Hello,

We sell small desktop pick-and-place arms to schools and workshops, and want an electromagnet gripper for handling steel parts. We will have it made under contract and sell it under our own name, about 100,000 a year. Our cost should stay below 1.80 euro each.

It must pull at least 25 N on clean, ground mild steel 5 mm thick, and carry parts of up to 0.5 kg hanging under it while the arm accelerates at 5 m/s². Parts of 50 g and more must drop by themselves at switch-off. Sometimes an arm runs into a fixture, so the gripper has to survive a sideways knock of 150 N at its working edge.

The arm ends in a flat aluminium plate with one central M3 screw, which reaches 4 to 5 mm into the gripper. The plate is closed behind it, so the wires have to leave at the side. The room round the screw is 24 mm across and 17 mm deep, wires aside. The arm can spare 30 g, wires included.

Our controller has a switched 12 V DC output with its own protective diode: on means hold, off means let go. The budget is a nominal 2.4 W. We need at least 250 mm of wire, with bare ends of 4 to 6 mm for screw terminals. The arm has a cable clip beside the plate. Users will tug the wires, so each must take 10 N.

On the aluminium plate it may stay on all day. Some users print a plastic plate; there it is on for 10 seconds in each minute. Rooms are dry, at 5 to 35 °C, and people handle it with bare fingers.

It must meet RoHS. Our name and rating need a white field of at least 20 by 10 mm, readable from one side. Please bundle the wires for packing.

Regards,
Product management

## Design

**1. What the pull has to cover**

A 0.5 kg part accelerated upwards needs 0.5 × (9.81 + 5) = 7.4 N. Sideways it needs 0.5 × 5 = 2.5 N, by friction alone. At 25 N of pull, 17.6 N is left to press the faces together. With a friction coefficient of 0.2 that gives 3.5 N. The least that would do is 7.4 + 2.5 / 0.2 = 20 N, so 25 N leaves a fifth in hand.

No two faces touch fully. I allow an air gap of 0.1 mm for plating, roughness and dirt. On a perfect plate the pull will be much higher, so the mounting must also survive tearing the gripper off.

**2. A closed steel pot that holds only while powered**

- A permanent magnet with a cancelling coil would hold through a power cut. It would also hold with the output off, the opposite of what the controller expects. A plain electromagnet it is.
- The core is a round pot: a centre pole, a floor and a rim, with the coil in the groove between them. The steel shields the coil, and the M3 screw sits on the axis of the pull.
- A pot that fills the room, about 22 by 17 mm, would bring the unit to about 34 g before any sleeve, scaled from this one. The limit is 30 g. I choose 20 by 15 mm, which gives about 26 g with its sleeve, or 28 g with the wires.
- A separate pole fixed to a cup would be easier to make. A 0.05 mm joint under it would add about 15% to the magnetic resistance at the working gap and cost a quarter of the pull. Pole, floor and rim are therefore one piece.

**3. Sharing 20 mm between steel and copper**

- The pole is 9.6 mm across and the bore 18.2 mm, which leaves a groove 4.3 mm wide and a wall of 0.9 mm.
- The wall has a section of 54 mm². The pole has 65 mm² where the screw thread enters it, and the 3 mm floor has 90 mm² round the pole's foot. The wall is the narrowest length of the path.
- Edge breaks reduce the rim's land to 0.55 mm, or 33 mm². They stay at 0.2 mm outside and 0.15 mm inside, because the land is where the flux is densest. The pole face has 68 mm².
- The M3 thread is 6 mm deep and runs into the root of the pole, so the floor need not be thickened for it.

**4. 178 ampere-turns from 2.4 W**

At a fixed voltage, wire gauge and mean turn set the ampere-turns, and the number of turns sets the power.

- The mean turn is π × 14.2 = 44.6 mm. Copper wire of 0.12 mm has 1.51 Ω/m, so 12 / (1.51 × 0.0446) = 178 ampere-turns.
- 882 turns make 39.3 m and 59 Ω: 0.2 A and 2.4 W.
- Over the enamel the wire is at most 0.138 mm. Eighteen layers of 49 build 2.48 by 6.8 mm in a room of 2.7 by 7.1 mm. Wire of 0.13 mm would need about 1,045 turns for the same power, and they don't fit.
- Flux across 0.1 mm at both faces: 178 × 4π·10⁻⁷ / (0.0001 × (1/68 + 1/33) × 10⁶) = 49.7 µWb. That is 1.5 T in the rim's land and 0.9 T in the wall.
- Pull: (49.7·10⁻⁶)² / (2 × 4π·10⁻⁷) × (1/68 + 1/33) × 10⁶ = about 44 N with a cold coil.

**5. Heat decides how long it may stay on**

On a metal plate I estimate 65 °C in the coil, or about 80 °C in a 35 °C room. Copper's resistance rises, and the pull falls to about 44 × 0.65 = 29 N.

In free air the steel has only some 1,570 mm² of surface. The 1.8 W that remains when hot raises it by roughly 80 K, and I estimate 110 °C in the coil. There the pull is 24 to 26 N, with nothing to spare, and the PVC leads are near their 105 °C. Without a metal plate the duty is therefore limited to 25%. Left on there, the pot reaches about 20 + 80 = 100 °C and burns fingers even through the sleeve, so the controller needs a setting for plastic plates: after 10 s at most it puts the part down and switches off, and it stays off for the next 50 s. Epoxy fills the groove, carries heat to the steel and locks the coil.

On aluminium too the steel gets too hot to hold. It lies about 10 K below the coil, so in a 35 °C room it reaches 80 - 10 = 70 °C. For a touch of a few seconds the usual limits are about 60 °C on bare metal and 77 °C on plastic. The pot therefore wears a plastic sleeve under the label, 1 mm thick and about 1.2 g. Some 350 W/m² passes through it and costs 350 × 0.001 / 0.3 = 1 K, which leaves 69 °C outside. Its wider surface makes up for what it insulates.

The face has to stay bare, and is 10 K too hot. That stays open: its rise must come down from 35 to 25 K, so pot and plate together have to shed heat at least 35 / 25 = 1.4 times as well. I have yet to ask you whether the aluminium plate can be made larger. Meanwhile the instructions must say to switch off and let it cool before touching it. Sleeve and bare face must be measured after a day at 35 °C, before release.

**6. Letting go of a 50 g part**

Such a part weighs 0.49 N. Steel left hard from cold forming would cling with an estimated 3 N. The pot is annealed to a coercivity of 120 A/m at most, which should bring this down to about 0.2 N. The grade is C10C, which forms cold and is magnetically soft once annealed.

**7. Wires that can be tugged**

- The wires leave through a 3.2 mm hole low in the wall, both edges countersunk. Soft adhesive seals it, keeps the leads off the steel and stops liquid epoxy running out.
- A third flange on the bobbin makes a 1.5 mm room under the winding. Each 1.3 mm lead is squeezed between pads 1.1 mm apart, and 14 mm of its insulation lies in the resin. This is meant to keep all pull off the fine coil wire, which the tug test has to show.
- The two splices lie in pockets with a 1 mm wall between them.
- The leads have no plug and no sleeve. The terminals take bare ends, the arm has a clip, and the cost aim leaves no room for either.

**8. Processes at 100,000 a year**

- **Pot:** turning from bar would cut away nearly half of the steel and need a narrow groove 12 mm deep. Cold extrusion forms it in the press, and the volume pays for the tools. It asks for 0.3 mm corners at the floor.
- **Bobbin:** injection moulded in PA66-GF30. Winding straight onto the pole would mean working inside a 4.3 mm groove; a bobbin is wound in the open.
- **Sleeve:** injection moulded in PA6-GF30. A slit lets it spring onto the pot, and a notch clears the lead bead. Both lie along the mould's pull.
- **Label:** white polyester, 24 by 13 mm, die cut.
- **Bought in:** enamelled wire, polyester tapes, 26 AWG PVC leads, lead-free solder, adhesive, epoxy and twist tie.

**Making the pot**

1. Extrude, face and chamfer.
2. Tap M3; drill the lead hole and the bobbin's locating hole in a jig.
3. Deburr the lead hole inside, then tumble.
4. Anneal at an outside furnace.
5. Grind pole and rim in one pass, since a step between them is an air gap.
6. Nickel plate against rust from fingers.

**Putting it together**

1. Wind the bobbin. An even number of layers brings both wire ends out at the middle flange. Wrap with tape.
2. Solder the leads clear of the bobbin, lay the splices in their pockets, press the leads into their grips and tape over.
3. Measure the resistance; nothing can be mended after potting.
4. Feed the leads out through the hole while the coil sinks over the pole and its peg finds the floor.
5. Seal the hole.
6. Pour epoxy under vacuum up to the front flange, let it gel, then top up. It stays 0.2 to 0.5 mm below the pole face.
7. Test current, insulation and pull. Put a few drops of the epoxy on the wall and slide the sleeve on from the face, notch over the bead, to a stop in the jig 0.5 mm short of the back. Apply the label and tie the leads.

A failed unit is replaced whole, by one screw and two terminals.

**Check against the brief**

| Target | Verdict |
|---|---|
| 25 N pull | To be tested; worked at 44 N cold and 29 N warm on aluminium, across 0.1 mm |
| 0.5 kg at 5 m/s² | To be tested; 3.5 N of friction against 2.5 N |
| 50 g parts drop | To be tested; about 0.2 N expected against 0.49 N |
| 150 N knock | To be tested; 150 × 15 / 9.5 = 237 N on the screw, or 47 MPa in tension, with shear besides; the sleeve is hit first and may dent, with steel behind it |
| M3 screw, 4 to 5 mm | Met; thread 6 mm deep |
| 24 by 17 mm room | Met; the lead bead reaches 10.8 mm from the axis, the label on the sleeve 11.1 mm, height 15 mm |
| 30 g | Met; about 28 g with the wires and the sleeve: pot 18.7, coil wire 4.1, sleeve 1.2, bobbin and resin 2, wires 1.8 |
| 12 V, nominal 2.4 W | Met; 12² / 59 = 2.4 W at 20 °C |
| 250 mm wires, 4 to 6 mm bare ends | Met; about 300 mm outside the pot, 5 mm bare |
| 10 N tug | To be tested |
| All day on aluminium; 10 s a minute on plastic | To be tested; 17% duty on plastic against 25% allowed |
| Dry rooms, bare fingers | Missed at the bare face, with 70 °C against 60 °C after long use in a 35 °C room, which calls for a plate that sheds more heat; sleeve to be tested, at 69 °C against 77 °C; nickel plated against rust |
| RoHS | To be tested; solder is lead-free, supplier declarations outstanding |
| White field | Met; 24 by 13 mm, round 124° of the sleeve, so all of it is in view from one side |
| Bundled wires | Met; folded into a hank with a twist tie round it |
| 1.80 euro | Not costed; extrusion and the plain leads serve it, the sleeve adds a moulding; to be worked out from suppliers' prices before release |

Tearing it off a perfect plate may take 90 N, or 18 MPa in the screw.

Trade-offs, and what they leave open:

- A power cut drops the part, so the emergency stop must halt the arm and leave the magnet on, even past the 10 s set for plastic plates; on a plastic plate someone must then put a block under the part and switch off at once, or the pot overheats. A screen round the arm must keep hands and feet from under the part.
- Paint 0.1 mm thick doubles the gap and cuts the cold pull to about 11 N, too little for fast sideways moves with 0.5 kg. Warm, 29 / 4 = 7 N won't even lift it at 5 m/s², so the instructions must limit painted parts to 0.5 × 7 / 25 = 0.14 kg. Whether you have heavier ones is still to be asked; they would need a stronger magnet.
- The unsleeved leads flex at the bead unless they are clipped, so the instructions must have them put in the arm's clip.
- Annealing adds an outside supplier.

The screen is still missing, and is not in the model that follows. Its height and distance have to be worked out from the arm's reach and from how far a part flies if the power fails in mid-swing. It must be ready before you sell the gripper. So must the setting and the emergency stop in your controller, and the instructions.

design.py (build123d, millimetres) builds the pieces and their assembly, and ends with product, the parts list, where each made piece names the folder of its shop programs. Its other words: bodies: what moves as one, the first standing still; joins: how the copies of a body hold; cables: drawn only; order: each copy with the way it comes from, and how far; show: about six seconds of the product at work; stands: false if it is held, hung or bolted down; mounted: what a wall, door or bench holds; in_place: wound, tied or threaded where it sits; carries: the load of its use; yearly: how many are made in a year; spec: the ratings, loads, sizes and flows of such a product; drives: what moves each axis; tools: tool points with their payload.

FILE: design.py
"""Round holding electromagnet P20/15: 12 V DC, 2.4 W, 25 N pull-off. It has no moving parts."""

import math

from build123d import *


# Pot: rim, floor and centre pole in one piece, so that no joint lies in the way of the flux
POT_D = 20
POT_H = 15
BORE_D = 18.2
POLE_D = 9.6
RIM_CHAMFER = 0.2
MOUTH_CHAMFER, MOUTH_DEPTH = 0.15, 0.3  # lead-in on pole and bore: across, and deep
BACK_CHAMFER = 0.5
FLOOR = 3
FLOOR_R = 0.3  # corners of the extrusion punch
THREAD_D = 3  # M3 x 0.5 to ISO 261, for the holder's screw
THREAD_PITCH = 0.5
THREAD_DEPTH = 6
TAP_DRILL_D = THREAD_D - THREAD_PITCH
TAP_DRILL_DEPTH = 8
DRILL_POINT = 140
THREAD_SINK_D = 3.6
EXIT_D = 3.2  # lead hole: the pair of leads is 2.6 wide, 2.8 at most
EXIT_Z = 4.9  # just clear of the floor
EXIT_SINK_D = 3.6  # both of its edges are countersunk
EXIT_BACK_X = 9.05  # where the inner countersink begins
EXIT_ANGLE = 155  # from +x; each piece of the magnet is built with the lead hole on +x
KEY_HOLE_D, KEY_HOLE_DEPTH = 2, 1  # in the floor, for the bobbin's key
JIG_DRILL_POINT = 118
KEY_X = -7  # opposite the lead hole

# Bobbin: three flanges. The winding lies between the front and middle ones, leads and splices between the middle and rear ones.
BOBBIN_H = 11
BOBBIN_BORE_D = 9.9  # at the waist, where the core pins meet; 0.14 of play is left on the largest plated pole
BARREL_D = 11.5
FLANGE_D = 17.4  # stands past the taped winding, and leaves the resin a way of 0.4 all round
FLANGE_T = 0.8
LEAD_IN = 0.3  # finds pole, rim and key hole, and clears the corners of the floor
DRAFT = 0.5  # of the core pins
ROOT_R = 0.2  # where the flanges meet the barrel
LEAD_ROOM = 1.5  # between the rear and middle flanges
MIDDLE_Z = FLANGE_T + LEAD_ROOM
REAR_FLANGE_TO = 3  # cut away beyond this x: the leads hang freely under the coil, in bends of R4, while it is lowered
GRIP_GAP, GRIP_L = 1.1, 3  # two pairs of pads grip the leads' insulation
GRIP_RAMP = 1  # their lead-in
DIVIDER_T = 1  # the wall between the two splices' pockets
WIRE_SLOT_W = 1  # in the middle flange, one on each side of that wall, for the ends of the wire
WIRE_SLOT_Y = (DIVIDER_T + WIRE_SLOT_W) / 2
KEY_D, KEY_H = 1.7, 0.8  # turns the leads to their hole, within 2 degrees
VENT_D = 2  # two notches in the front flange, for the gripper and the resin's needle
VENT_ANGLE = 90
EJECTOR_D = 2.2  # four marks on the front flange, under the resin
EJECTOR_PCD = 13.6
EJECTOR_DEPTH = 0.05

# Winding: 18 layers of 49 turns begin and end at the middle flange. Stacked square they build 2.48 of the 2.7 drawn, a fill of 69%.
# 882 turns are 39.3 m; at 1.51 ohm/m that is 59 ohm, 0.2 A, 2.4 W and 178 ampere-turns.
# On 5 mm of mild steel it pulls about 80 N across a gap of 0.05 and 44 N across 0.1; at its hottest, 64 N and 26 N.
# Left on, the coil reaches about 65 C on a metal holder. In free air it reaches 110 C and the pot 100 C: there the duty is 25%.
WIRE_D = 0.138  # 0.12 mm of copper in grade 1 enamel, at its largest by IEC 60317
WINDING_D = 16.9
WINDING_H = BOBBIN_H - MIDDLE_Z - 2 * FLANGE_T
WINDING_Z = FLOOR + MIDDLE_Z + FLANGE_T
WIRE_START_X, WIRE_END_X = -6, -8.2  # where the ends leave the first and last layers
WIRE_SLACK_R = 8  # each end lies in a loop of slack, 10 long
WIRE_BEND_R = 0.3
TAPE_T = 0.05
WRAP_TURNS = 2

# Leads in the pot: each turns from the hole onto the barrel and follows it through its grip, with 14 mm of insulation in the resin.
# The splices are soldered clear of the bobbin, on the wire's slack, and then laid in their pockets.
LEAD_D = 1.3  # UL1569 hook-up wire, 26 AWG, PVC for 105 C
STRANDS_D = 0.5
LEAD_R = (BARREL_D + LEAD_ROOM) / 2
LEAD_Z = FLOOR + FLANGE_T + LEAD_ROOM / 2
LEAD_BEND_R = 4  # three diameters
LEAD_WAY_D = LEAD_D + 0.02  # what the cured resin and adhesive leave for each lead
STRIP_ANGLE, SPLICE_FROM, SPLICE_TO = 115, 122, 154  # degrees from the lead hole: the insulation's end, and the solder
SPLICE_D = 1  # strands, the wire wound round them, and solder
WIRE_BED = 0.03  # the wire is drawn this far into the solder
SPLICE_PLACES = [Location((0, 0, LEAD_Z), (turn, 0, 0)) for turn in (0, 180)]
COVER_Z = FLOOR + LEAD_IN
COVER_W = WINDING_Z - COVER_Z

# Lead exit: the leads have no sleeve, and leave through a bead of soft adhesive that bends with them
BEAD_D = 5.6
BEAD_TO = 10.8
BEAD_HOLLOW = 0.15

# Potting: the resin climbs both walls of the groove, and has room for 75 mm3 more before it reaches the pole face
RESIN_EDGE = 0.2  # below the pole face, at the walls
RESIN_DIP = 0.5  # and midway between them

# Sleeve: keeps fingers off the hot steel. It is slit, so that it springs onto the pot, and stays clear of holder and pole face.
SLEEVE_T = 1
SLEEVE_D = POT_D + 2 * SLEEVE_T
SLEEVE_H = 14
SLEEVE_Z = 0.5
SLEEVE_SLIT_W = 1
SLEEVE_NOTCH_W = 6  # passes the bead of the lead exit

# Label
LABEL_H = 13
LABEL_L = 24
LABEL_T = 0.1
LABEL_Z = 1
LABEL_ANGLE = -36  # its near edge, from +x
LABEL_ARC = math.degrees(LABEL_L / ((SLEEVE_D + LABEL_T) / 2))

# Leads: each is folded twice to and fro into the hank; the last point is the end of its tinned tip.
LEAD_STEP = 2
FRONT_LEAD_WAY = [
    (-12.8, 7.2, 4.6), (-13.8, 11.6, 3.1), (-15.6, 13.7, 2.8), (-18.5, 14.4, 3.2), (-21.7, 12.5, 3.5), (-23.1, 8.7, 2.9),
    (-24.9, 2.2, 3.2), (-26.6, -7.6, 4), (-28.4, -16.7, 3.9), (-30.6, -25, 2.1), (-32, -33.6, 1.4), (-31.7, -39.2, 3.4),
    (-30.4, -43.1, 6.1), (-28.9, -43.7, 8), (-27.1, -42.4, 10.4), (-25.6, -38.2, 11.5), (-25.1, -31.6, 10.8), (-25.6, -22.6, 7.9),
    (-25.5, -15.9, 6.6), (-24.1, -12.6, 6.8), (-21.9, -10, 7.7), (-19.1, -4.9, 12.1), (-15.6, 2, 15.1), (-13.5, 6.1, 14.5),
    (-12.6, 8.6, 11.9), (-13.1, 9, 8.8), (-14.9, 6.7, 5.9), (-16.5, 3.5, 5.5), (-19.2, -3, 6), (-22.1, -9.4, 5.3),
    (-24.8, -16.2, 5.2), (-25.9, -26.4, 2.7), (-27.7, -34, 1), (-29.5, -38.6, 1), (-30.1, -40.8, 3.1), (-29.5, -41.4, 6),
    (-27.9, -39.8, 8.7), (-26.6, -35.4, 10), (-26.5, -28.7, 10), (-27.1, -21.5, 7.9), (-26.8, -15.4, 6.3), (-24.7, -9.9, 7.5),
    (-20.7, -4.1, 11.6), (-17.9, 1.8, 13.9), (-16, 7.6, 13.5), (-15, 10.9, 11.4), (-15, 12, 8.5), (-16.2, 10.3, 4.7),
    (-17.6, 6.9, 3.6), (-20.3, -0.4, 3.9), (-24.7, -9, 4.2), (-26.9, -15.9, 4.3), (-28.8, -24, 5.6), (-30.1, -32.1, 5.9),
    (-31.6, -36.8, 5.1),
]
REAR_LEAD_WAY = [
    (-13.2, 12.4, 1.4), (-13.5, 14.4, 0.8), (-15.5, 17.3, 0.9), (-18.1, 18.3, 1.9), (-20.6, 17.4, 2.9), (-22.2, 15.2, 3.1),
    (-23, 10.6, 1.7), (-25.1, 3.9, 1.5), (-26.2, -6.7, 2.6), (-27.6, -15.3, 2.8), (-28.4, -22.1, 2.6), (-30.8, -29.8, 2.6),
    (-31.4, -36.2, 3.4), (-30.8, -38.9, 5.3), (-29.4, -39.6, 8.5), (-28.2, -37.9, 10.8), (-27.7, -35.4, 11.5), (-27.8, -29.9, 9.5),
    (-28.2, -21.6, 6.7), (-27.8, -15.1, 5.4), (-25.3, -8.1, 6.7), (-21.6, -1, 10), (-18.7, 6.1, 11.7), (-17.3, 10.5, 10.9),
    (-16.5, 12.9, 8.2), (-16.6, 13, 5.3), (-17.6, 10.5, 2.4), (-19.5, 5.9, 1.9), (-22.1, -1.8, 2.5), (-25.7, -12.2, 2.4),
    (-27.6, -21, 1.4), (-29.3, -26.9, 0.7), (-30.1, -30.7, 1.1), (-29.7, -33.2, 3.6), (-28.2, -33, 7), (-26.8, -30.4, 8.7),
    (-26.2, -26.3, 8), (-26.6, -20.6, 6), (-25.4, -13.5, 5.3), (-23.4, -8.6, 6.3), (-19.6, -1.8, 10.9), (-16.2, 2.9, 13.2),
    (-14.7, 5.2, 13), (-12.9, 7.3, 10.4), (-12.9, 7.2, 6.9), (-14.2, 5.8, 4.8), (-18, 0.4, 3.7), (-22, -7.8, 3.8),
    (-24.9, -13.9, 3.2), (-25.4, -17.6, 2.5), (-23.8, -20.7, 3.3), (-21.2, -21.5, 4.8), (-18.6, -20.1, 6.1), (-14.9, -15.1, 6.3),
    (-12, -11.1, 6.8),
]

# Twist tie: two and a half turns round the ten strands of the hank
TIE_W = 1.7
TIE_T = 0.8
TIE_CORE_D, TIE_CORE_SUNK = 0.45, 0.2  # its steel core shows in both cut ends
TIE_AT = (-26.2, -13.7, 4.6)
HANK_ANGLE = 76  # from +x
TIE_WAY = [
    (5.4, 1.9, 3.5), (1.2, 2.2, 3.7), (-1.4, 2.3, 2.4), (-3.1, 2.7, 0), (-3.1, 3.3, -1.9), (-1.7, 3.6, -3.1),
    (0.5, 3.1, -3.4), (2.4, 1.8, -2.4), (3.3, 0.2, -0.1), (2.9, -0.8, 2), (1.4, -1, 3.1), (-0.4, -0.5, 2.9),
    (-2.5, 0.6, 1), (-4.1, 0.8, -1.2), (-3.9, 0.5, -2.9), (-2.6, 0.4, -4), (-0.2, 0.5, -3.9), (1.8, -0.1, -2.6),
    (3.1, -1.8, -0.2), (2.9, -2.7, 2.2), (1.7, -2.6, 3.9), (-0.1, -2.2, 4.4), (-1.8, -1.8, 3.3), (-2.8, -1.2, 0.5),
    (-2.5, -0.8, -2), (-1.2, -1.1, -3.4), (0.9, -1.6, -3.4), (4.7, -3.1, -1.5),
]

ON_FLOOR = (Align.CENTER, Align.CENTER, Align.MIN)


def polar(r, angle, z=0):
    return Vector(r, 0, z).rotate(Axis.Z, angle)


def cone_height(d, angle):
    return d / 2 / math.tan(math.radians(angle / 2))


def across_exit(x):
    """The plane square to the lead hole, at x from the pot's axis."""
    return Plane((x, 0, EXIT_Z), x_dir=(0, 1, 0), z_dir=(1, 0, 0))


def lead_path(side):
    """A lead's middle line, from the end of its insulation round the barrel and out through the wall."""
    y = side * LEAD_D / 2
    leaves = side * math.degrees(math.asin((LEAD_D / 2 + LEAD_BEND_R) / (LEAD_R + LEAD_BEND_R)))
    straight_from = polar(LEAD_R + LEAD_BEND_R, leaves).X
    with BuildLine() as path:
        laid = ThreePointArc(*(polar(LEAD_R, a, LEAD_Z) for a in (side * STRIP_ANGLE, side * 90, leaves)))
        bend = TangentArc(laid @ 1, (straight_from, y, LEAD_Z), tangent=laid % 1)
        Line(bend @ 1, (BEAD_TO, y, LEAD_Z))
    return path.wire()


def lead_way(side):
    """The room that a lead takes in resin and adhesive."""
    path = lead_path(side)
    with BuildPart() as way:
        with BuildSketch(Plane(path @ 0, z_dir=path % 0)):
            Circle(LEAD_WAY_D / 2)
        sweep(path=path)
    return way.part


def make_pot():
    pole, bore, foot = POLE_D / 2, BORE_D / 2, POT_H - MOUTH_DEPTH
    sink = (EXIT_SINK_D - EXIT_D) / 2
    with BuildPart() as pot:
        Cylinder(POT_D / 2, POT_H, align=ON_FLOOR)
        chamfer(pot.edges().sort_by(Axis.Z)[-1], RIM_CHAMFER)
        chamfer(pot.edges().sort_by(Axis.Z)[0], BACK_CHAMFER)
        with BuildSketch(Plane.XZ) as groove:
            Polygon((pole, FLOOR), (bore, FLOOR), (bore, foot), (bore + MOUTH_CHAMFER, POT_H), (pole - MOUTH_CHAMFER, POT_H), (pole, foot), align=None)
            fillet(groove.vertices().group_by(Axis.Y)[0], FLOOR_R)
        revolve(axis=Axis.Z, mode=Mode.SUBTRACT)
        with Locations(Plane.XY.reverse()):
            CounterSinkHole(THREAD_D / 2, THREAD_SINK_D / 2, THREAD_DEPTH, counter_sink_angle=90)
            Hole(TAP_DRILL_D / 2, TAP_DRILL_DEPTH)
        with Locations((0, 0, TAP_DRILL_DEPTH)):
            Cone(TAP_DRILL_D / 2, 0, cone_height(TAP_DRILL_D, DRILL_POINT), align=ON_FLOOR, mode=Mode.SUBTRACT)
        with Locations(across_exit(POT_D / 2)):
            CounterSinkHole(EXIT_D / 2, EXIT_SINK_D / 2, (POT_D - POLE_D) / 4, counter_sink_angle=90)
        with Locations(across_exit(EXIT_BACK_X)):
            Cone(EXIT_SINK_D / 2, EXIT_D / 2, sink, align=ON_FLOOR, mode=Mode.SUBTRACT)
            Cylinder(EXIT_SINK_D / 2, FLOOR_R, align=(Align.CENTER, Align.CENTER, Align.MAX), mode=Mode.SUBTRACT)
        with Locations((KEY_X, 0, FLOOR)):
            Hole(KEY_HOLE_D / 2, KEY_HOLE_DEPTH)
        with Locations(Plane((KEY_X, 0, FLOOR - KEY_HOLE_DEPTH)).reverse()):
            Cone(KEY_HOLE_D / 2, 0, cone_height(KEY_HOLE_D, JIG_DRILL_POINT), align=ON_FLOOR, mode=Mode.SUBTRACT)
    return pot.part


def make_bobbin():
    waist, barrel, flange = BOBBIN_BORE_D / 2, BARREL_D / 2, FLANGE_D / 2
    mouth = waist + BOBBIN_H / 2 * math.tan(math.radians(DRAFT))
    middle, front = MIDDLE_Z + FLANGE_T, BOBBIN_H - FLANGE_T
    pad, pad_to = (LEAD_ROOM - GRIP_GAP) / 2, barrel + LEAD_ROOM
    with BuildPart() as bobbin:
        with BuildSketch(Plane.XZ) as section:
            Polygon((mouth, 0), (flange, 0), (flange, FLANGE_T), (barrel, FLANGE_T), (barrel, MIDDLE_Z), (flange, MIDDLE_Z), (flange, middle),
                    (barrel, middle), (barrel, front), (flange, front), (flange, BOBBIN_H), (mouth, BOBBIN_H), (waist, BOBBIN_H / 2), align=None)
            chamfer(section.vertices().group_by(Axis.Y)[0], LEAD_IN)
            fillet([v for v in section.vertices() if math.isclose(v.X, barrel)], ROOT_R)
        revolve(axis=Axis.Z)
        # Way for the leads
        with BuildSketch():
            with Locations((REAR_FLANGE_TO, 0)):
                Rectangle(flange, FLANGE_D, align=(Align.MIN, Align.CENTER))
            Circle(barrel, mode=Mode.SUBTRACT)
        extrude(amount=FLANGE_T + ROOT_R, mode=Mode.SUBTRACT)
        # Grips
        with BuildSketch(Plane.YZ):
            for z, h in ((FLANGE_T, pad), (MIDDLE_Z, -pad)):
                with BuildLine():
                    Polyline((mouth + pad, z), (pad_to + GRIP_RAMP, z), (pad_to, z + h), (mouth + pad, z + h), close=True)
                make_face()
            mirror(about=Plane.YZ)
        extrude(amount=GRIP_L / 2, both=True)
        # Wall between the pockets
        with BuildSketch(Plane.XY.offset(FLANGE_T)):
            Rectangle(FLANGE_D, DIVIDER_T, align=(Align.MAX, Align.CENTER))
            Circle(flange, mode=Mode.INTERSECT)
            Circle(mouth, mode=Mode.SUBTRACT)
        extrude(amount=LEAD_ROOM)
        # Slots for the wire: the start's reaches the barrel, so that no later layer crosses it
        with BuildSketch(Plane.XY.offset(MIDDLE_Z - ROOT_R)):
            with Locations((-barrel, WIRE_SLOT_Y), (WIRE_END_X + WIRE_SLOT_W / 2, -WIRE_SLOT_Y)):
                Rectangle(flange, WIRE_SLOT_W, align=(Align.MAX, Align.CENTER))
        extrude(amount=FLANGE_T + 2 * ROOT_R, mode=Mode.SUBTRACT)
        # Key
        with BuildSketch():
            with Locations((KEY_X, 0)):
                Circle(KEY_D / 2)
        extrude(amount=-KEY_H)
        chamfer(bobbin.edges().sort_by(Axis.Z)[0], LEAD_IN)
        # Notches and ejector marks
        with BuildSketch(Plane.XY.offset(front)):
            with PolarLocations(flange, 2, start_angle=VENT_ANGLE):
                Circle(VENT_D / 2)
        extrude(amount=FLANGE_T, mode=Mode.SUBTRACT)
        with BuildSketch(Plane.XY.offset(BOBBIN_H)):
            with PolarLocations(EJECTOR_PCD / 2, 4, start_angle=VENT_ANGLE / 2):
                Circle(EJECTOR_D / 2)
        extrude(amount=-EJECTOR_DEPTH, mode=Mode.SUBTRACT)
    return bobbin.part


def make_winding():
    """Both ends of the wire drop through their slots in the middle flange, and loop back along their splices."""
    level = LEAD_Z + (SPLICE_D + WIRE_D) / 2 - WIRE_BED - WINDING_Z
    angles = (SPLICE_FROM, (SPLICE_FROM + SPLICE_TO) / 2, SPLICE_TO)
    with BuildPart() as winding:
        with BuildSketch(Plane.XZ) as section:
            with Locations((BARREL_D / 2, 0)):
                Rectangle((WINDING_D - BARREL_D) / 2, WINDING_H, align=Align.MIN)
            fillet(section.vertices().group_by(Axis.X)[0], ROOT_R)
        revolve(axis=Axis.Z)
        for side, x in ((1, WIRE_START_X), (-1, WIRE_END_X)):
            y = side * WIRE_SLOT_Y
            slack = [polar(WIRE_SLACK_R, side * a, level) for a in reversed(angles)]
            soldered = [polar(LEAD_R, side * a, level) for a in angles]
            with BuildLine() as end:
                FilletPolyline((x, y, 0), (x, y, level), *slack, *soldered, radius=WIRE_BEND_R)
            with BuildSketch():
                with Locations((x, y)):
                    Circle(WIRE_D / 2)
            sweep(path=end.line)
    return winding.part


def make_coil_wrap():
    with BuildPart() as wrap:
        with BuildSketch():
            Circle(WINDING_D / 2 + WRAP_TURNS * TAPE_T)
            Circle(WINDING_D / 2, mode=Mode.SUBTRACT)
        extrude(amount=WINDING_H)
    return wrap.part


def make_splice():
    """A lead's stripped end in its coat of solder. Turned over about x, it serves the other lead."""
    with BuildPart() as splice:
        for d, start, end in ((STRANDS_D, STRIP_ANGLE, SPLICE_FROM), (SPLICE_D, SPLICE_FROM, SPLICE_TO)):
            with BuildSketch(Plane.XZ.rotated((0, 0, start))):
                with Locations((LEAD_R, 0)):
                    Circle(d / 2)
            revolve(axis=Axis.Z, revolution_arc=end - start)
    return splice.part


def make_splice_cover():
    """A strip of tape across the rims of the rear and middle flanges, which shuts grips and pockets off from the steel."""
    start = math.degrees(math.acos(REAR_FLANGE_TO / (FLANGE_D / 2)))
    with BuildPart() as cover:
        with BuildSketch(Plane.XZ.rotated((0, 0, start))):
            with Locations((FLANGE_D / 2, 0)):
                Rectangle(TAPE_T, COVER_W, align=Align.MIN)
        revolve(axis=Axis.Z, revolution_arc=360 - 2 * start)
    return cover.part


def make_exit_seal():
    """Adhesive that fills the hole round and between the leads, keeps them off the steel, and stands on the wall as a bead."""
    foot = math.sqrt(POT_D**2 - BEAD_D**2) / 2
    pot, ways = make_pot(), [lead_way(side) for side in (1, -1)]
    with BuildPart() as seal:
        with BuildSketch(Plane.XY.offset(EXIT_Z)):
            with BuildLine():
                Polyline((foot, BEAD_D / 2), (POT_D / 4, BEAD_D / 2), (POT_D / 4, 0), (BEAD_TO, 0), (BEAD_TO, EXIT_D / 2))
                SagittaArc((BEAD_TO, EXIT_D / 2), (foot, BEAD_D / 2), BEAD_HOLLOW)
            make_face()
        revolve(axis=Axis((0, 0, EXIT_Z), (1, 0, 0)))
        Cylinder(BORE_D / 2, POT_H, align=ON_FLOOR, mode=Mode.SUBTRACT)
        for piece in (pot, *ways):
            add(piece, mode=Mode.SUBTRACT)
    return seal.part


def make_potting():
    """The resin as it cures: all the room that the coil leaves in the groove."""
    pole, bore, foot, edge = POLE_D / 2, BORE_D / 2, POT_H - MOUTH_DEPTH, POT_H - RESIN_EDGE
    flare = MOUTH_CHAMFER * (edge - foot) / MOUTH_DEPTH
    splice = make_splice()
    potted = [lead_way(1), lead_way(-1), *(place * splice for place in SPLICE_PLACES), Pos(0, 0, FLOOR) * make_bobbin(),
              Pos(0, 0, WINDING_Z) * make_winding(), Pos(0, 0, WINDING_Z) * make_coil_wrap(), Pos(0, 0, COVER_Z) * make_splice_cover()]
    with BuildPart() as potting:
        with BuildSketch(Plane.XZ) as section:
            with BuildLine():
                walls = Polyline((pole - flare, edge), (pole, foot), (pole, FLOOR), (bore, FLOOR), (bore, foot), (bore + flare, edge))
                ThreePointArc(walls @ 1, ((pole + bore) / 2, POT_H - RESIN_DIP), walls @ 0)
            make_face()
            fillet(section.vertices().group_by(Axis.Y)[0], FLOOR_R)
        revolve(axis=Axis.Z)
        for piece in potted:
            add(piece, mode=Mode.SUBTRACT)
    return potting.part


def make_sleeve():
    """The sleeve as it sits on the pot, with its slit and notch on +x. The notch is open to the rear, to pass the leads."""
    bore, outer = POT_D / 2, SLEEVE_D / 2
    with BuildPart() as sleeve:
        with BuildSketch(Plane.XZ):
            Polygon((bore + LEAD_IN, 0), (outer, 0), (outer, SLEEVE_H), (bore, SLEEVE_H), (bore, LEAD_IN), align=None)
        revolve(axis=Axis.Z)
        with BuildSketch(Plane.YZ):
            Rectangle(SLEEVE_SLIT_W, SLEEVE_H, align=(Align.CENTER, Align.MIN))
            Rectangle(SLEEVE_NOTCH_W, EXIT_Z + SLEEVE_NOTCH_W / 2 - SLEEVE_Z, align=(Align.CENTER, Align.MIN))
        extrude(amount=SLEEVE_D, mode=Mode.SUBTRACT)
    return sleeve.part


def make_label():
    """Blank film as it lies on the sleeve, with its middle on +x."""
    with BuildPart() as label:
        with BuildSketch(Plane.XZ.rotated((0, 0, -LABEL_ARC / 2))):
            with Locations((SLEEVE_D / 2, 0)):
                Rectangle(LABEL_T, LABEL_H, align=Align.MIN)
        revolve(axis=Axis.Z, revolution_arc=LABEL_ARC)
    return label.part


def make_twist_tie():
    along = polar(1, HANK_ANGLE)
    with BuildPart() as tie:
        with BuildLine() as way:
            Spline(*TIE_WAY)
        start, heading = way.line @ 0, way.line % 0
        with BuildSketch(Plane(start, x_dir=along - heading * along.dot(heading), z_dir=heading)):
            SlotOverall(TIE_W, TIE_T)
        sweep(path=way.line, binormal=way.line.edge().translate(along))
        with Locations(*tie.faces().filter_by(GeomType.PLANE)):
            Cylinder(TIE_CORE_D / 2, 2 * TIE_CORE_SUNK, mode=Mode.SUBTRACT)
    return tie.part


def placed(*xyz):
    """A point or direction of the magnet, turned with it so that the leads leave at EXIT_ANGLE."""
    return Vector(*xyz).rotate(Axis.Z, EXIT_ANGLE)


def cable(d, finish, points):
    return {"d": d, "finish": finish, "through": [["magnet", [round(v, 3) for v in at], [round(v, 3) for v in way]] for at, way in points]}


def lead(side, way):
    """A lead from its splice through the wall and the hank, and its tinned tip."""
    *hank, tip = map(Vector, way)
    out, last = placed(1, 0, 0), (tip - hank[-1]).normalized()
    inside = lead_path(side).rotate(Axis.Z, EXIT_ANGLE)
    outside = Spline(inside @ 1, *hank, tangents=(out, last), tangent_scalars=(1, 1))
    points = [(inside @ 0, inside % 0)]
    for path in (inside, outside):
        steps = round(path.length / LEAD_STEP)
        points += [(path @ (k / steps), path % (k / steps)) for k in range(1, steps + 1)]
    return [cable(LEAD_D, "#1f4aa8 plastic", points), cable(STRANDS_D, "tin", [(hank[-1], last), (tip, last)])]


if __name__ == "__main__":
    turn = Rot(0, 0, EXIT_ANGLE)
    splice = make_splice()
    assembly = Compound(children=[
        turn * make_pot(),  # Pot-1
        turn * Pos(0, 0, FLOOR) * make_bobbin(),  # Bobbin-1
        turn * Pos(0, 0, WINDING_Z) * make_winding(),  # Winding-1
        turn * Pos(0, 0, WINDING_Z) * make_coil_wrap(),  # Coil wrap-1
        *[turn * place * splice for place in SPLICE_PLACES],  # Splice
        turn * Pos(0, 0, COVER_Z) * make_splice_cover(),  # Splice cover-1
        turn * make_exit_seal(),  # Exit seal-1
        turn * make_potting(),  # Potting-1
        turn * Pos(0, 0, SLEEVE_Z) * make_sleeve(),  # Sleeve-1
        Location((0, 0, LABEL_Z), (0, 0, LABEL_ANGLE + LABEL_ARC / 2)) * make_label(),  # Label-1
        Location(TIE_AT) * make_twist_tie(),  # Twist tie-1
    ])

product = {
    "name": "Holding electromagnet P20/15, 12 V",
    "yearly": 100000,
    "pieces": {
        # The pot goes to an outside furnace before grinding and is annealed to 120 A/m at most, so that it keeps only about 0.2 N after switch-off.
        "Pot": {"folder": "pot", "material": "cold-heading steel C10C", "finish": "nickel",
                "threads": [{"male": False, "d": THREAD_D, "pitch": THREAD_PITCH, "from": [0, 0, 0], "to": [0, 0, THREAD_DEPTH]}]},
        "Bobbin": {"folder": "bobbin", "material": "PA6-GF30", "finish": "black plastic"},  # PA66-GF30
        # Wire, tapes, solder and resins are bought by the reel or the can, and take their shape in assembly.
        "Winding": {"bought": "enamelled copper wire 0.12 mm grade 1 class B, 39 m, wound to a coil of 12 V 2.4 W", "material": "copper", "finish": "copper", "grams": 4.1},
        "Coil wrap": {"bought": f"polyester insulating tape {TAPE_T} thick, slit to {WINDING_H:.1f}, class B", "material": "PET", "finish": "yellow plastic"},
        "Splice": {"bought": "solder Sn99Cu1 on the lead's stripped end", "material": "copper", "finish": "tin"},
        "Splice cover": {"bought": f"polyester insulating tape {TAPE_T} thick, slit to {COVER_W:.1f}, class B", "material": "PET", "finish": "yellow plastic"},
        "Exit seal": {"bought": "flexible UV-curing adhesive for PVC and metal, Shore A 60, 120 C", "material": "resin", "finish": "clear"},  # urethane acrylate
        "Potting": {"bought": "two-part epoxy potting resin, black, 125 C", "material": "resin", "finish": "#22252a plastic"},  # epoxy
        "Sleeve": {"folder": "sleeve", "material": "PA6-GF30", "finish": "black plastic"},
        "Label": {"folder": "label", "material": "PET", "finish": "white plastic"},  # cut flat, and curved only by being stuck on
        "Twist tie": {"bought": "twist tie, steel wire in black PVC, 70 mm", "material": "PVC", "finish": "black plastic"},
    },
    "bodies": {"magnet": ["Pot-1"]},
    "joins": [
        ["Winding-1", "Bobbin-1", "linked"],  # wound on under tension
        ["Coil wrap-1", "Winding-1", "glue"],
        ["Splice cover-1", "Bobbin-1", "glue"],
        ["Splice-1", "Winding-1", "solder"],
        ["Splice-2", "Winding-1", "solder"],
        ["Coil wrap-1", "Potting-1", "glue"],
        ["Splice-1", "Potting-1", "glue"],
        ["Splice-2", "Potting-1", "glue"],
        ["Bobbin-1", "Potting-1", "glue"],
        ["Potting-1", "Pot-1", "glue"],
        ["Exit seal-1", "Pot-1", "glue"],
        ["Sleeve-1", "Pot-1", "glue"],  # drops of the potting resin
        ["Label-1", "Sleeve-1", "glue"],
    ],
    # Supply: one rail, 12 V DC and 0.2 A, from a switched output of the user's controller, which also has the freewheel diode.
    # Circuit: tinned tip, front lead, Splice-1, start of the winding, its end, Splice-2, rear lead, tinned tip; either way round.
    # The leads bear 2 A. The unit has no motor, brake, sensor, board or plug; it lets go of its load when the current stops.
    "cables": [*lead(1, FRONT_LEAD_WAY), *lead(-1, REAR_LEAD_WAY)],
    "order": [
        {"put": ["Pot-1"]},
        {"group": "coil", "steps": [
            {"put": ["Bobbin-1"]},
            {"put": ["Winding-1"], "in_place": "wound"},
            {"put": ["Coil wrap-1"], "in_place": "wound"},
            # Each splice is laid in with its lead, which is pressed into its grip: from here on no pull reaches the wire.
            {"put": ["Splice-1"], "from": list(placed(0, 1, 0)), "travel": 5},
            {"put": ["Splice-2"], "from": list(placed(0, -1, 0)), "travel": 5},
            {"put": ["Splice cover-1"], "in_place": "wound"},
        ]},
        # One arm holds the coil over the pot while the other feeds the tinned tips out through the hole.
        {"put": ["@coil"], "from": [0, 0, 1], "travel": POT_H},
        {"put": ["Exit seal-1"], "in_place": "poured"},
        # Two shots: the first, under vacuum, fills pockets and turns up to the front flange; when it has gelled, 0.11 ml tops it up.
        {"put": ["Potting-1"], "in_place": "poured"},
        {"put": ["Sleeve-1"], "from": [0, 0, 1], "travel": POT_H},
        {"put": ["Label-1"], "from": list(polar(1, LABEL_ANGLE + LABEL_ARC / 2)), "travel": 10},
        {"put": ["Twist tie-1"], "in_place": "tied"},
    ],
    "drives": [],  # no axes: the magnet is carried by the user's arm, on the M3 thread in its back
    "tools": [{"on": "Pot-1", "at": [0, 0, POT_H], "payload_kg": 0.5}],  # hanging under the face; a fifth of the rated pull-off force
    "carries": [{"on": ["Pot-1"], "newtons": 29, "way": [0, 0, 1]}],
    "stands": False,  # at work it is screwed to its holder: M3, 4 to 5 mm into the pot, with thread lock
    "mounted": ["Pot-1"],
    "show": [{"light": False, "seconds": 1}, {"light": True, "seconds": 4}, {"light": False, "seconds": 1}],
    "spec": {"size": [None, None, POT_H], "grams": 26, "volts": 12, "watts": 2.4, "mates": [["Pot-1", "M3"]],
             "loads": [{"on": "Pot-1", "newtons": 90, "way": [0, 0, 1], "at": [0, 0, POT_H]},  # torn off a clean ground plate
                       {"on": "Pot-1", "newtons": 150, "way": [0, 1, 0], "at": [0, -POT_D / 2, POT_H - 1]}]},  # a knock on the rim
}
